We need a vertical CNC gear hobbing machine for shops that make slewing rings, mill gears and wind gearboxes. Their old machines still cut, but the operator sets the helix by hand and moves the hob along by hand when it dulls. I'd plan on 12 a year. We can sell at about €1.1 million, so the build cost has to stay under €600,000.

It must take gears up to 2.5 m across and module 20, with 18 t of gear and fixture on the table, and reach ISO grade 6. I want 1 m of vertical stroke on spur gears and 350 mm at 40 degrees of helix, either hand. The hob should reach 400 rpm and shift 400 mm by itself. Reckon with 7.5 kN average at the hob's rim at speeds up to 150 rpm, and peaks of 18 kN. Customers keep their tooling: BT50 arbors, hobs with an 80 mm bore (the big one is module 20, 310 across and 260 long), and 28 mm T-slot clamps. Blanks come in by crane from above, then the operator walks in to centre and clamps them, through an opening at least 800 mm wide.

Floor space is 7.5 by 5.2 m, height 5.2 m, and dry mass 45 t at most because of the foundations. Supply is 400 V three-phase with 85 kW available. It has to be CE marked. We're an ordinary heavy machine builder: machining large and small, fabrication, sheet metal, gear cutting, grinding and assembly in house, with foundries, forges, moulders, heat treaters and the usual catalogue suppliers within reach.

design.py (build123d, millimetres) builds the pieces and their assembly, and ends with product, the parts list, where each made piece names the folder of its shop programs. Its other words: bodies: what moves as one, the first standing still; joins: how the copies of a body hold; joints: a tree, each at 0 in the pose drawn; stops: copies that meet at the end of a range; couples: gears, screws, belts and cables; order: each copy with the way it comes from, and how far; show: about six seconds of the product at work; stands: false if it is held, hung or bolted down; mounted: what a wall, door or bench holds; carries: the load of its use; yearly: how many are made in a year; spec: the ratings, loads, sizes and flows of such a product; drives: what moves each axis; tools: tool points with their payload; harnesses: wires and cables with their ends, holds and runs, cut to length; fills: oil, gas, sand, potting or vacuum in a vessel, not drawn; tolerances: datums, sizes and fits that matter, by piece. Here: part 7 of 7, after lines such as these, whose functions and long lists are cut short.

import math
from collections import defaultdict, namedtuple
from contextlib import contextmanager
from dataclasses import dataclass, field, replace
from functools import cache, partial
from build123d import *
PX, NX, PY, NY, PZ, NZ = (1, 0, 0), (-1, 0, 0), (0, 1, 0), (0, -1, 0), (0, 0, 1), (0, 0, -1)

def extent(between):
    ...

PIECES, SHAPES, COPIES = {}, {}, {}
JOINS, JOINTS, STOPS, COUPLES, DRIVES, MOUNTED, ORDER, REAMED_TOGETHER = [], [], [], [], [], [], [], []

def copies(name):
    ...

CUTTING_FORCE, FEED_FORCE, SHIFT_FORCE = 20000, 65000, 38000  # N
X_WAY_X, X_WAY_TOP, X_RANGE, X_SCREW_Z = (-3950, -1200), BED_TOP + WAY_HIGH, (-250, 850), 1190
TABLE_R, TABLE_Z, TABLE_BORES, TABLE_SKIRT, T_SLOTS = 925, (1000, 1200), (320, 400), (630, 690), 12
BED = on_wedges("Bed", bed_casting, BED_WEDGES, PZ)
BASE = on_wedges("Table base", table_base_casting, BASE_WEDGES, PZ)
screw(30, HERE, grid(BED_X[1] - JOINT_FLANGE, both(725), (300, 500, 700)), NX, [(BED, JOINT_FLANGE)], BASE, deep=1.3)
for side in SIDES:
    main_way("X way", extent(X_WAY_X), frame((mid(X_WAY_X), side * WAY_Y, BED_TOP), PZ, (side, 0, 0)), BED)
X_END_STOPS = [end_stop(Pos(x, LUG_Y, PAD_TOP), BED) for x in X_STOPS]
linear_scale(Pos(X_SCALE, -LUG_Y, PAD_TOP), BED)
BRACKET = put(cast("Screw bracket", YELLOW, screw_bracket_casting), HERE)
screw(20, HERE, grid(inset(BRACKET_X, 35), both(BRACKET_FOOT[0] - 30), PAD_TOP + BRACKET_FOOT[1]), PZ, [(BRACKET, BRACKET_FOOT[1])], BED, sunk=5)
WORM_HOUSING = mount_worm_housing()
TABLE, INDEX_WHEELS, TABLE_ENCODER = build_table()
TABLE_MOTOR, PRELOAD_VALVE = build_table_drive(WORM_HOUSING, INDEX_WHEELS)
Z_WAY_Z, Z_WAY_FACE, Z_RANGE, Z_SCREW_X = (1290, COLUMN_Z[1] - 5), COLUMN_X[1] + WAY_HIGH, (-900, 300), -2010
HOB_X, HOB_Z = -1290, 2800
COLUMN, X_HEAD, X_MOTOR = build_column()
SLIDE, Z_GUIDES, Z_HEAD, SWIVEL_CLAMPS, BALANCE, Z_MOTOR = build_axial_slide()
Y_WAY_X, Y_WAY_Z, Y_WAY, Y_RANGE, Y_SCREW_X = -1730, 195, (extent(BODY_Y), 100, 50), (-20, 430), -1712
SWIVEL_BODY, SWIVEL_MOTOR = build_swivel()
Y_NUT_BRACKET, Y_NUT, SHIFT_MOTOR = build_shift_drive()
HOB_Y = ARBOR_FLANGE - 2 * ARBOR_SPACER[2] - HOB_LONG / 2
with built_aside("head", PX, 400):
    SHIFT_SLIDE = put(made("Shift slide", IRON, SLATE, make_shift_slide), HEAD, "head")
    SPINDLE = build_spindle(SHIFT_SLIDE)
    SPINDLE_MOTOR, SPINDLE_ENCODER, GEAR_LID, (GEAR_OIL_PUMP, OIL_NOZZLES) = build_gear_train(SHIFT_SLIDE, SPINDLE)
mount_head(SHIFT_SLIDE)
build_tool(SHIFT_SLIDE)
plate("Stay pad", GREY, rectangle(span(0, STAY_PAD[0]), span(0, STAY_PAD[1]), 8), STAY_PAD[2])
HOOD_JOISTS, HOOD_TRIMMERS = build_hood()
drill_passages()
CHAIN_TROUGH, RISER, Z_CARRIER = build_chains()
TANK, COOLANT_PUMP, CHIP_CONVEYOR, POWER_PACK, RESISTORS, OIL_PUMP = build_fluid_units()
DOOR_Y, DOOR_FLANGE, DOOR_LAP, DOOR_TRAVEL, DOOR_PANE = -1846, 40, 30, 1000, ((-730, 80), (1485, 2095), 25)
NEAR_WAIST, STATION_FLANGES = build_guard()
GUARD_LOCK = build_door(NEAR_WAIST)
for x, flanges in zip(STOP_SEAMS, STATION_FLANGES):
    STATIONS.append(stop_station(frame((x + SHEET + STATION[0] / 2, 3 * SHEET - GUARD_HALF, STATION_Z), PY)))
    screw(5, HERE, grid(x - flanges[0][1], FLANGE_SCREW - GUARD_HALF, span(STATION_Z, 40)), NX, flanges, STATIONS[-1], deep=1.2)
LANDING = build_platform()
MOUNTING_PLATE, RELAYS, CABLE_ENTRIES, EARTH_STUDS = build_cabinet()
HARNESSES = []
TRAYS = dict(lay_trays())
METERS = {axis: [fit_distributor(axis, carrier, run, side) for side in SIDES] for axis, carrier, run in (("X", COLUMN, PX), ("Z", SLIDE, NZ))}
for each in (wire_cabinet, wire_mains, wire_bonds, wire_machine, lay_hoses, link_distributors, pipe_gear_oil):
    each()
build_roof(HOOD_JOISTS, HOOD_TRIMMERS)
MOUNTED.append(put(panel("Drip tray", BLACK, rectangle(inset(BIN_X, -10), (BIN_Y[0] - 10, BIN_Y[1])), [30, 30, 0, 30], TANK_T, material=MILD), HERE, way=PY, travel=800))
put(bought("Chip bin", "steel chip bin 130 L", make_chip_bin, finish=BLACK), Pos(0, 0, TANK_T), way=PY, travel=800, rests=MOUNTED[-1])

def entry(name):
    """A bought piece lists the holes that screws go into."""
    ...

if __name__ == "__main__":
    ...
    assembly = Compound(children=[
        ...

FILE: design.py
        *copies("Gear oil pump"),  # Gear oil pump
        *copies("Gear oil pump shaft"),  # Gear oil pump shaft
        *copies("Oil nozzle"),  # Oil nozzle
        *copies("Long grease nipple"),  # Long grease nipple
        *copies("Keeper shim"),  # Keeper shim
        *copies("Y keeper"),  # Y keeper
        *copies("Taper gib"),  # Taper gib
        *copies("Gib shim"),  # Gib shim
        *copies("Arbor"),  # Arbor
        *copies("Arbor spacer"),  # Arbor spacer
        *copies("Key 80 x 220"),  # Key 80 x 220
        *copies("Hob"),  # Hob
        *copies("Arbor sleeve"),  # Arbor sleeve
        *copies("Lock nut M70"),  # Lock nut M70
        *copies("Drawbar"),  # Drawbar
        *copies("Outboard bracket"),  # Outboard bracket
        *copies("Outboard bush"),  # Outboard bush
        *copies("Outboard cap"),  # Outboard cap
        *copies("Oil cup"),  # Oil cup
        *copies("Hood back"),  # Hood back
        *copies("Near hood side"),  # Near hood side
        *copies("Far hood side"),  # Far hood side
        *copies("Hood nose"),  # Hood nose
        *copies("Hood cleat"),  # Hood cleat
        *copies("Roof joist"),  # Roof joist
        *copies("Roof trimmer"),  # Roof trimmer
        *copies("Gallery plug"),  # Gallery plug
        *copies("Coolant nozzle"),  # Coolant nozzle
        *copies("Chain trough"),  # Chain trough
        *copies("Riser"),  # Riser
        *copies("Riser stay"),  # Riser stay
        *copies("Stay pad"),  # Stay pad
        *copies("Z carrier"),  # Z carrier
        *copies("X drag chain"),  # X drag chain
        *copies("Z drag chain"),  # Z drag chain
        *copies("Coolant tank"),  # Coolant tank
        *copies("Tank end"),  # Tank end
        *copies("Tank top"),  # Tank top
        *copies("Coolant pump"),  # Coolant pump
        *copies("Chip conveyor"),  # Chip conveyor
        *copies("Power pack"),  # Power pack
        *copies("Braking resistors"),  # Braking resistors
        *copies("Lubricator"),  # Lubricator
        *copies("Side skirt"),  # Side skirt
        *copies("Cable skirt"),  # Cable skirt
        *copies("Hatch skirt"),  # Hatch skirt
        *copies("End skirt"),  # End skirt
        *copies("Back skirt"),  # Back skirt
        *copies("Skirt post"),  # Skirt post
        *copies("Corner skirt"),  # Corner skirt
        *copies("Corner skirt rib"),  # Corner skirt rib
        *copies("Near waist rail"),  # Near waist rail
        *copies("Wide door post"),  # Wide door post
        *copies("Wide door guide"),  # Wide door guide
        *copies("Narrow door post"),  # Narrow door post
        *copies("Narrow door guide"),  # Narrow door guide
        *copies("Far waist rail"),  # Far waist rail
        *copies("End waist rail"),  # End waist rail
        *copies("Back waist rail"),  # Back waist rail
        *copies("Corner rail"),  # Corner rail
        *copies("Cross beam"),  # Cross beam
        *copies("Deck beam"),  # Deck beam
        *copies("Deck stub"),  # Deck stub
        *copies("Deck post"),  # Deck post
        *copies("Anchor plate"),  # Anchor plate
        *copies("Deck plate"),  # Deck plate
        *copies("Near walkway"),  # Near walkway
        *copies("Walkway beam"),  # Walkway beam
        *copies("Walkway post"),  # Walkway post
        *copies("Far walkway"),  # Far walkway
        *copies("Rear floor"),  # Rear floor
        *copies("Floor joist"),  # Floor joist
        *copies("Toe bar"),  # Toe bar
        *copies("Wide rear panel"),  # Wide rear panel
        *copies("Narrow rear panel"),  # Narrow rear panel
        *copies("Near slope panel"),  # Near slope panel
        *copies("Low panel"),  # Low panel
        *copies("Far slope panel"),  # Far slope panel
        *copies("Long panel"),  # Long panel
        *copies("Filler panel"),  # Filler panel
        *copies("Far window panel"),  # Far window panel
        *copies("Near window panel"),  # Near window panel
        *copies("Window frame"),  # Window frame
        *copies("End pane"),  # End pane
        *copies("Back panel"),  # Back panel
        *copies("Guard post"),  # Guard post
        *copies("Corner panel"),  # Corner panel
        *copies("Corner panel rib"),  # Corner panel rib
        *copies("Door rail"),  # Door rail
        *copies("Door carriage"),  # Door carriage
        *copies("Door stop"),  # Door stop
        *copies("Door"),  # Door
        *copies("Door head"),  # Door head
        *copies("Door window frame"),  # Door window frame
        *copies("Door pane"),  # Door pane
        *copies("Guard lock plate"),  # Guard lock plate
        *copies("Handle bar"),  # Handle bar
        *copies("Handle foot"),  # Handle foot
        *copies("Guard lock"),  # Guard lock
        *copies("Stop station"),  # Stop station
        *copies("Stop station button"),  # Stop station button
        *copies("Landing"),  # Landing
        *copies("Stringer"),  # Stringer
        *copies("Tread"),  # Tread
        *copies("Landing joist"),  # Landing joist
        *copies("Platform leg"),  # Platform leg
        *copies("Platform brace"),  # Platform brace
        *copies("Foot plate"),  # Foot plate
        *copies("Head post"),  # Head post
        *copies("Handrail corner"),  # Handrail corner
        *copies("Handrail"),  # Handrail
        *copies("Stair handrail"),  # Stair handrail
        *copies("Foot post"),  # Foot post
        *copies("Railing post"),  # Railing post
        *copies("Stair post"),  # Stair post
        *copies("Knee rail"),  # Knee rail
        *copies("Stair knee rail"),  # Stair knee rail
        *copies("Toe board"),  # Toe board
        *copies("Levelling foot"),  # Levelling foot
        *copies("Tie spacer"),  # Tie spacer
        *copies("Plinth"),  # Plinth
        *copies("Cabinet back"),  # Cabinet back
        *copies("Plate post"),  # Plate post
        *copies("Cabinet switch side"),  # Cabinet switch side
        *copies("Cabinet side"),  # Cabinet side
        *copies("Cable bar"),  # Cable bar
        *copies("Cabinet front"),  # Cabinet front
        *copies("Cabinet rim"),  # Cabinet rim
        *copies("Seal lip"),  # Seal lip
        *copies("Earth stud"),  # Earth stud
        *copies("Cabinet door"),  # Cabinet door
        *copies("Hinge frame leaf"),  # Hinge frame leaf
        *copies("Hinge door leaf"),  # Hinge door leaf
        *copies("Cooler door"),  # Cooler door
        *copies("Handle door"),  # Handle door
        *copies("Door gasket"),  # Door gasket
        *copies("Lock case"),  # Lock case
        *copies("Lock tongue"),  # Lock tongue
        *copies("Ring nut"),  # Ring nut
        *copies("Cabinet cooler"),  # Cabinet cooler
        *copies("Upper cooler grille"),  # Upper cooler grille
        *copies("Lower cooler grille"),  # Lower cooler grille
        *copies("Door pull"),  # Door pull
        *copies("Mounting plate"),  # Mounting plate
        *copies("Spindle drive"),  # Spindle drive
        *copies("Table drive"),  # Table drive
        *copies("Feed drive"),  # Feed drive
        *copies("Transformer"),  # Transformer
        *copies("Lower duct"),  # Lower duct
        *copies("Upper duct"),  # Upper duct
        *copies("Mounting rail"),  # Mounting rail
        *copies("Contactor"),  # Contactor
        *copies("Distribution block"),  # Distribution block
        *copies("Breaker 50 A"),  # Breaker 50 A
        *copies("Breaker 40 A"),  # Breaker 40 A
        *copies("Breaker 16 A"),  # Breaker 16 A
        *copies("Large motor starter"),  # Large motor starter
        *copies("Small motor starter"),  # Small motor starter
        *copies("Transformer breaker"),  # Transformer breaker
        *copies("Breaker 6 A"),  # Breaker 6 A
        *copies("Power supply"),  # Power supply
        *copies("Fuse strip"),  # Fuse strip
        *copies("Safety relay"),  # Safety relay
        *copies("Standstill monitor"),  # Standstill monitor
        *copies("Board carrier"),  # Board carrier
        *copies("Controller"),  # Controller
        *copies("Terminal rail"),  # Terminal rail
        *copies("Earth block"),  # Earth block
        *copies("Terminal strip"),  # Terminal strip
        *copies("Relay board"),  # Relay board
        *copies("Main switch"),  # Main switch
        *copies("Main switch handle"),  # Main switch handle
        *copies("Stop button"),  # Stop button
        *copies("Stop button collar"),  # Stop button collar
        *copies("Supply entry"),  # Supply entry
        *copies("Cable entry"),  # Cable entry
        *copies("Roof gasket"),  # Roof gasket
        *copies("Cabinet roof"),  # Cabinet roof
        *copies("Console"),  # Console
        *copies("Console back"),  # Console back
        *copies("Console top"),  # Console top
        *copies("Light tower foot"),  # Light tower foot
        *copies("Light tower blue"),  # Light tower blue
        *copies("Light tower yellow"),  # Light tower yellow
        *copies("Light tower red"),  # Light tower red
        *copies("Light tower black"),  # Light tower black
        *copies("CNC panel"),  # CNC panel
        *copies("CNC screen"),  # CNC screen
        *copies("CNC key pad"),  # CNC key pad
        *copies("Machine panel"),  # Machine panel
        *copies("Machine key pad"),  # Machine key pad
        *copies("Cable tray 1600"),  # Cable tray 1600
        *copies("Cable tray 1000"),  # Cable tray 1000
        *copies("Cable tray 3400"),  # Cable tray 3400
        *copies("Cable tray 2600"),  # Cable tray 2600
        *copies("Oil distributor"),  # Oil distributor
        *copies("Tie mount"),  # Tie mount
        *copies("Tie base"),  # Tie base
        *copies("Hose adapter"),  # Hose adapter
        *copies("Non-return valve"),  # Non-return valve
        *copies("Hood roof"),  # Hood roof
        *copies("Cowl"),  # Cowl
        *copies("Drip tray"),  # Drip tray
        *copies("Chip bin"),  # Chip bin
        *copies("Screw M4x10"),  # Screw M4x10
        *copies("Screw M5x8"),  # Screw M5x8
        *copies("Screw M5x10"),  # Screw M5x10
        *copies("Screw M5x12"),  # Screw M5x12
        *copies("Screw M5x20"),  # Screw M5x20
        *copies("Screw M5x45"),  # Screw M5x45
        *copies("Nut M6"),  # Nut M6
        *copies("Screw M6x8"),  # Screw M6x8
        *copies("Screw M6x16"),  # Screw M6x16
        *copies("Screw M6x20"),  # Screw M6x20
        *copies("Screw M6x30"),  # Screw M6x30
        *copies("Screw M6x60"),  # Screw M6x60
        *copies("Nut M8"),  # Nut M8
        *copies("Screw M8x8"),  # Screw M8x8
        *copies("Screw M8x12"),  # Screw M8x12
        *copies("Screw M8x16"),  # Screw M8x16
        *copies("Screw M8x20"),  # Screw M8x20
        *copies("Screw M8x30"),  # Screw M8x30
        *copies("Screw M8x40"),  # Screw M8x40
        *copies("Screw M8x45"),  # Screw M8x45
        *copies("Screw M8x60"),  # Screw M8x60
        *copies("Screw M10x20"),  # Screw M10x20
        *copies("Screw M10x25"),  # Screw M10x25
        *copies("Screw M10x35"),  # Screw M10x35
        *copies("Screw M10x40"),  # Screw M10x40
        *copies("Screw M10x55"),  # Screw M10x55
        *copies("Screw M10x150"),  # Screw M10x150
        *copies("Screw M12x25"),  # Screw M12x25
        *copies("Screw M12x40"),  # Screw M12x40
        *copies("Screw M12x50"),  # Screw M12x50
        *copies("Screw M12x60"),  # Screw M12x60
        *copies("Screw M16x30"),  # Screw M16x30
        *copies("Screw M16x35"),  # Screw M16x35
        *copies("Screw M16x45"),  # Screw M16x45
        *copies("Screw M16x55"),  # Screw M16x55
        *copies("Screw M16x60"),  # Screw M16x60
        *copies("Screw M16x110"),  # Screw M16x110
        *copies("Screw M16x120"),  # Screw M16x120
        *copies("Screw M16x140"),  # Screw M16x140
        *copies("Screw M16x180"),  # Screw M16x180
        *copies("Screw M16x200"),  # Screw M16x200
        *copies("Screw M16x240"),  # Screw M16x240
        *copies("Screw M16x280"),  # Screw M16x280
        *copies("Screw M20x60"),  # Screw M20x60
        *copies("Screw M20x70"),  # Screw M20x70
        *copies("Screw M24x90"),  # Screw M24x90
        *copies("Screw M24x100"),  # Screw M24x100
        *copies("Screw M24x200"),  # Screw M24x200
        *copies("Screw M30x100"),  # Screw M30x100
    ])

product = {
    "name": "Vertical six-axis CNC gear hobbing machine",
    "yearly": 12,
    "pieces": {name: entry(name) for name in PIECES},
    "bodies": {body: [name for name, copy in COPIES.items() if copy.body == body] for body in ["frame", *(each["moves"] for each in JOINTS)]},
    "joins": JOINS, "joints": JOINTS, "stops": STOPS, "couples": COUPLES, "drives": DRIVES, "order": ORDER,
    "stands": False, "mounted": MOUNTED, "harnesses": HARNESSES,
    "tolerances": {"together": REAMED_TOGETHER},
    "tools": [{"on": TABLE, "at": [0, 0, TABLE_Z[1]], "payload_kg": 20000}],
    "carries": [{"on": [TABLE], "newtons": 200000}, *({"on": [floor], "newtons": 1500} for floor in (LANDING, "Tread-2", "Deck plate-1", "Near walkway-1", "Hood roof-1"))],
    "fills": [{"in": TANK, "of": "mineral oil", "litres": 550}],
    "show": [{"move": {"door": -DOOR_TRAVEL}, "seconds": 0.8},
             {"move": {"door": 0}, "seconds": 0.8},
             {"move": {"z axis": -300, "x axis": 600}, "seconds": 1.2},
             {"move": {"a axis": 25, "y axis": 240}, "seconds": 1.2},
             {"move": {"b axis": 1440, "c axis": 24, "z axis": -750}, "seconds": 3, "steady": True}],
    "spec": {"size": [6680, 4650, 4400], "grams": 35e6,
             "volts": 400, "watts": 75000,
             "mates": [[SPINDLE, "BT50 spindle"], ["Arbor-1", "BT50 holder"], [TABLE, "T-slot 28"]],
             "work": [{"drive": f"{axis} axis", "by": "motor", "out": f"{axis} axis", "travel": extent(travel), "newtons": CUTTING_FORCE, "rated": rated}
                      for axis, travel, rated in (("x", X_RANGE, FEED_FORCE), ("z", Z_RANGE, FEED_FORCE), ("y", Y_RANGE, SHIFT_FORCE))],
             "loads": [{"on": "Hob-1", "newtons": CUTTING_FORCE, "way": PZ, "at": [HOB_X, HOB_Y, HOB_Z]}]},
}
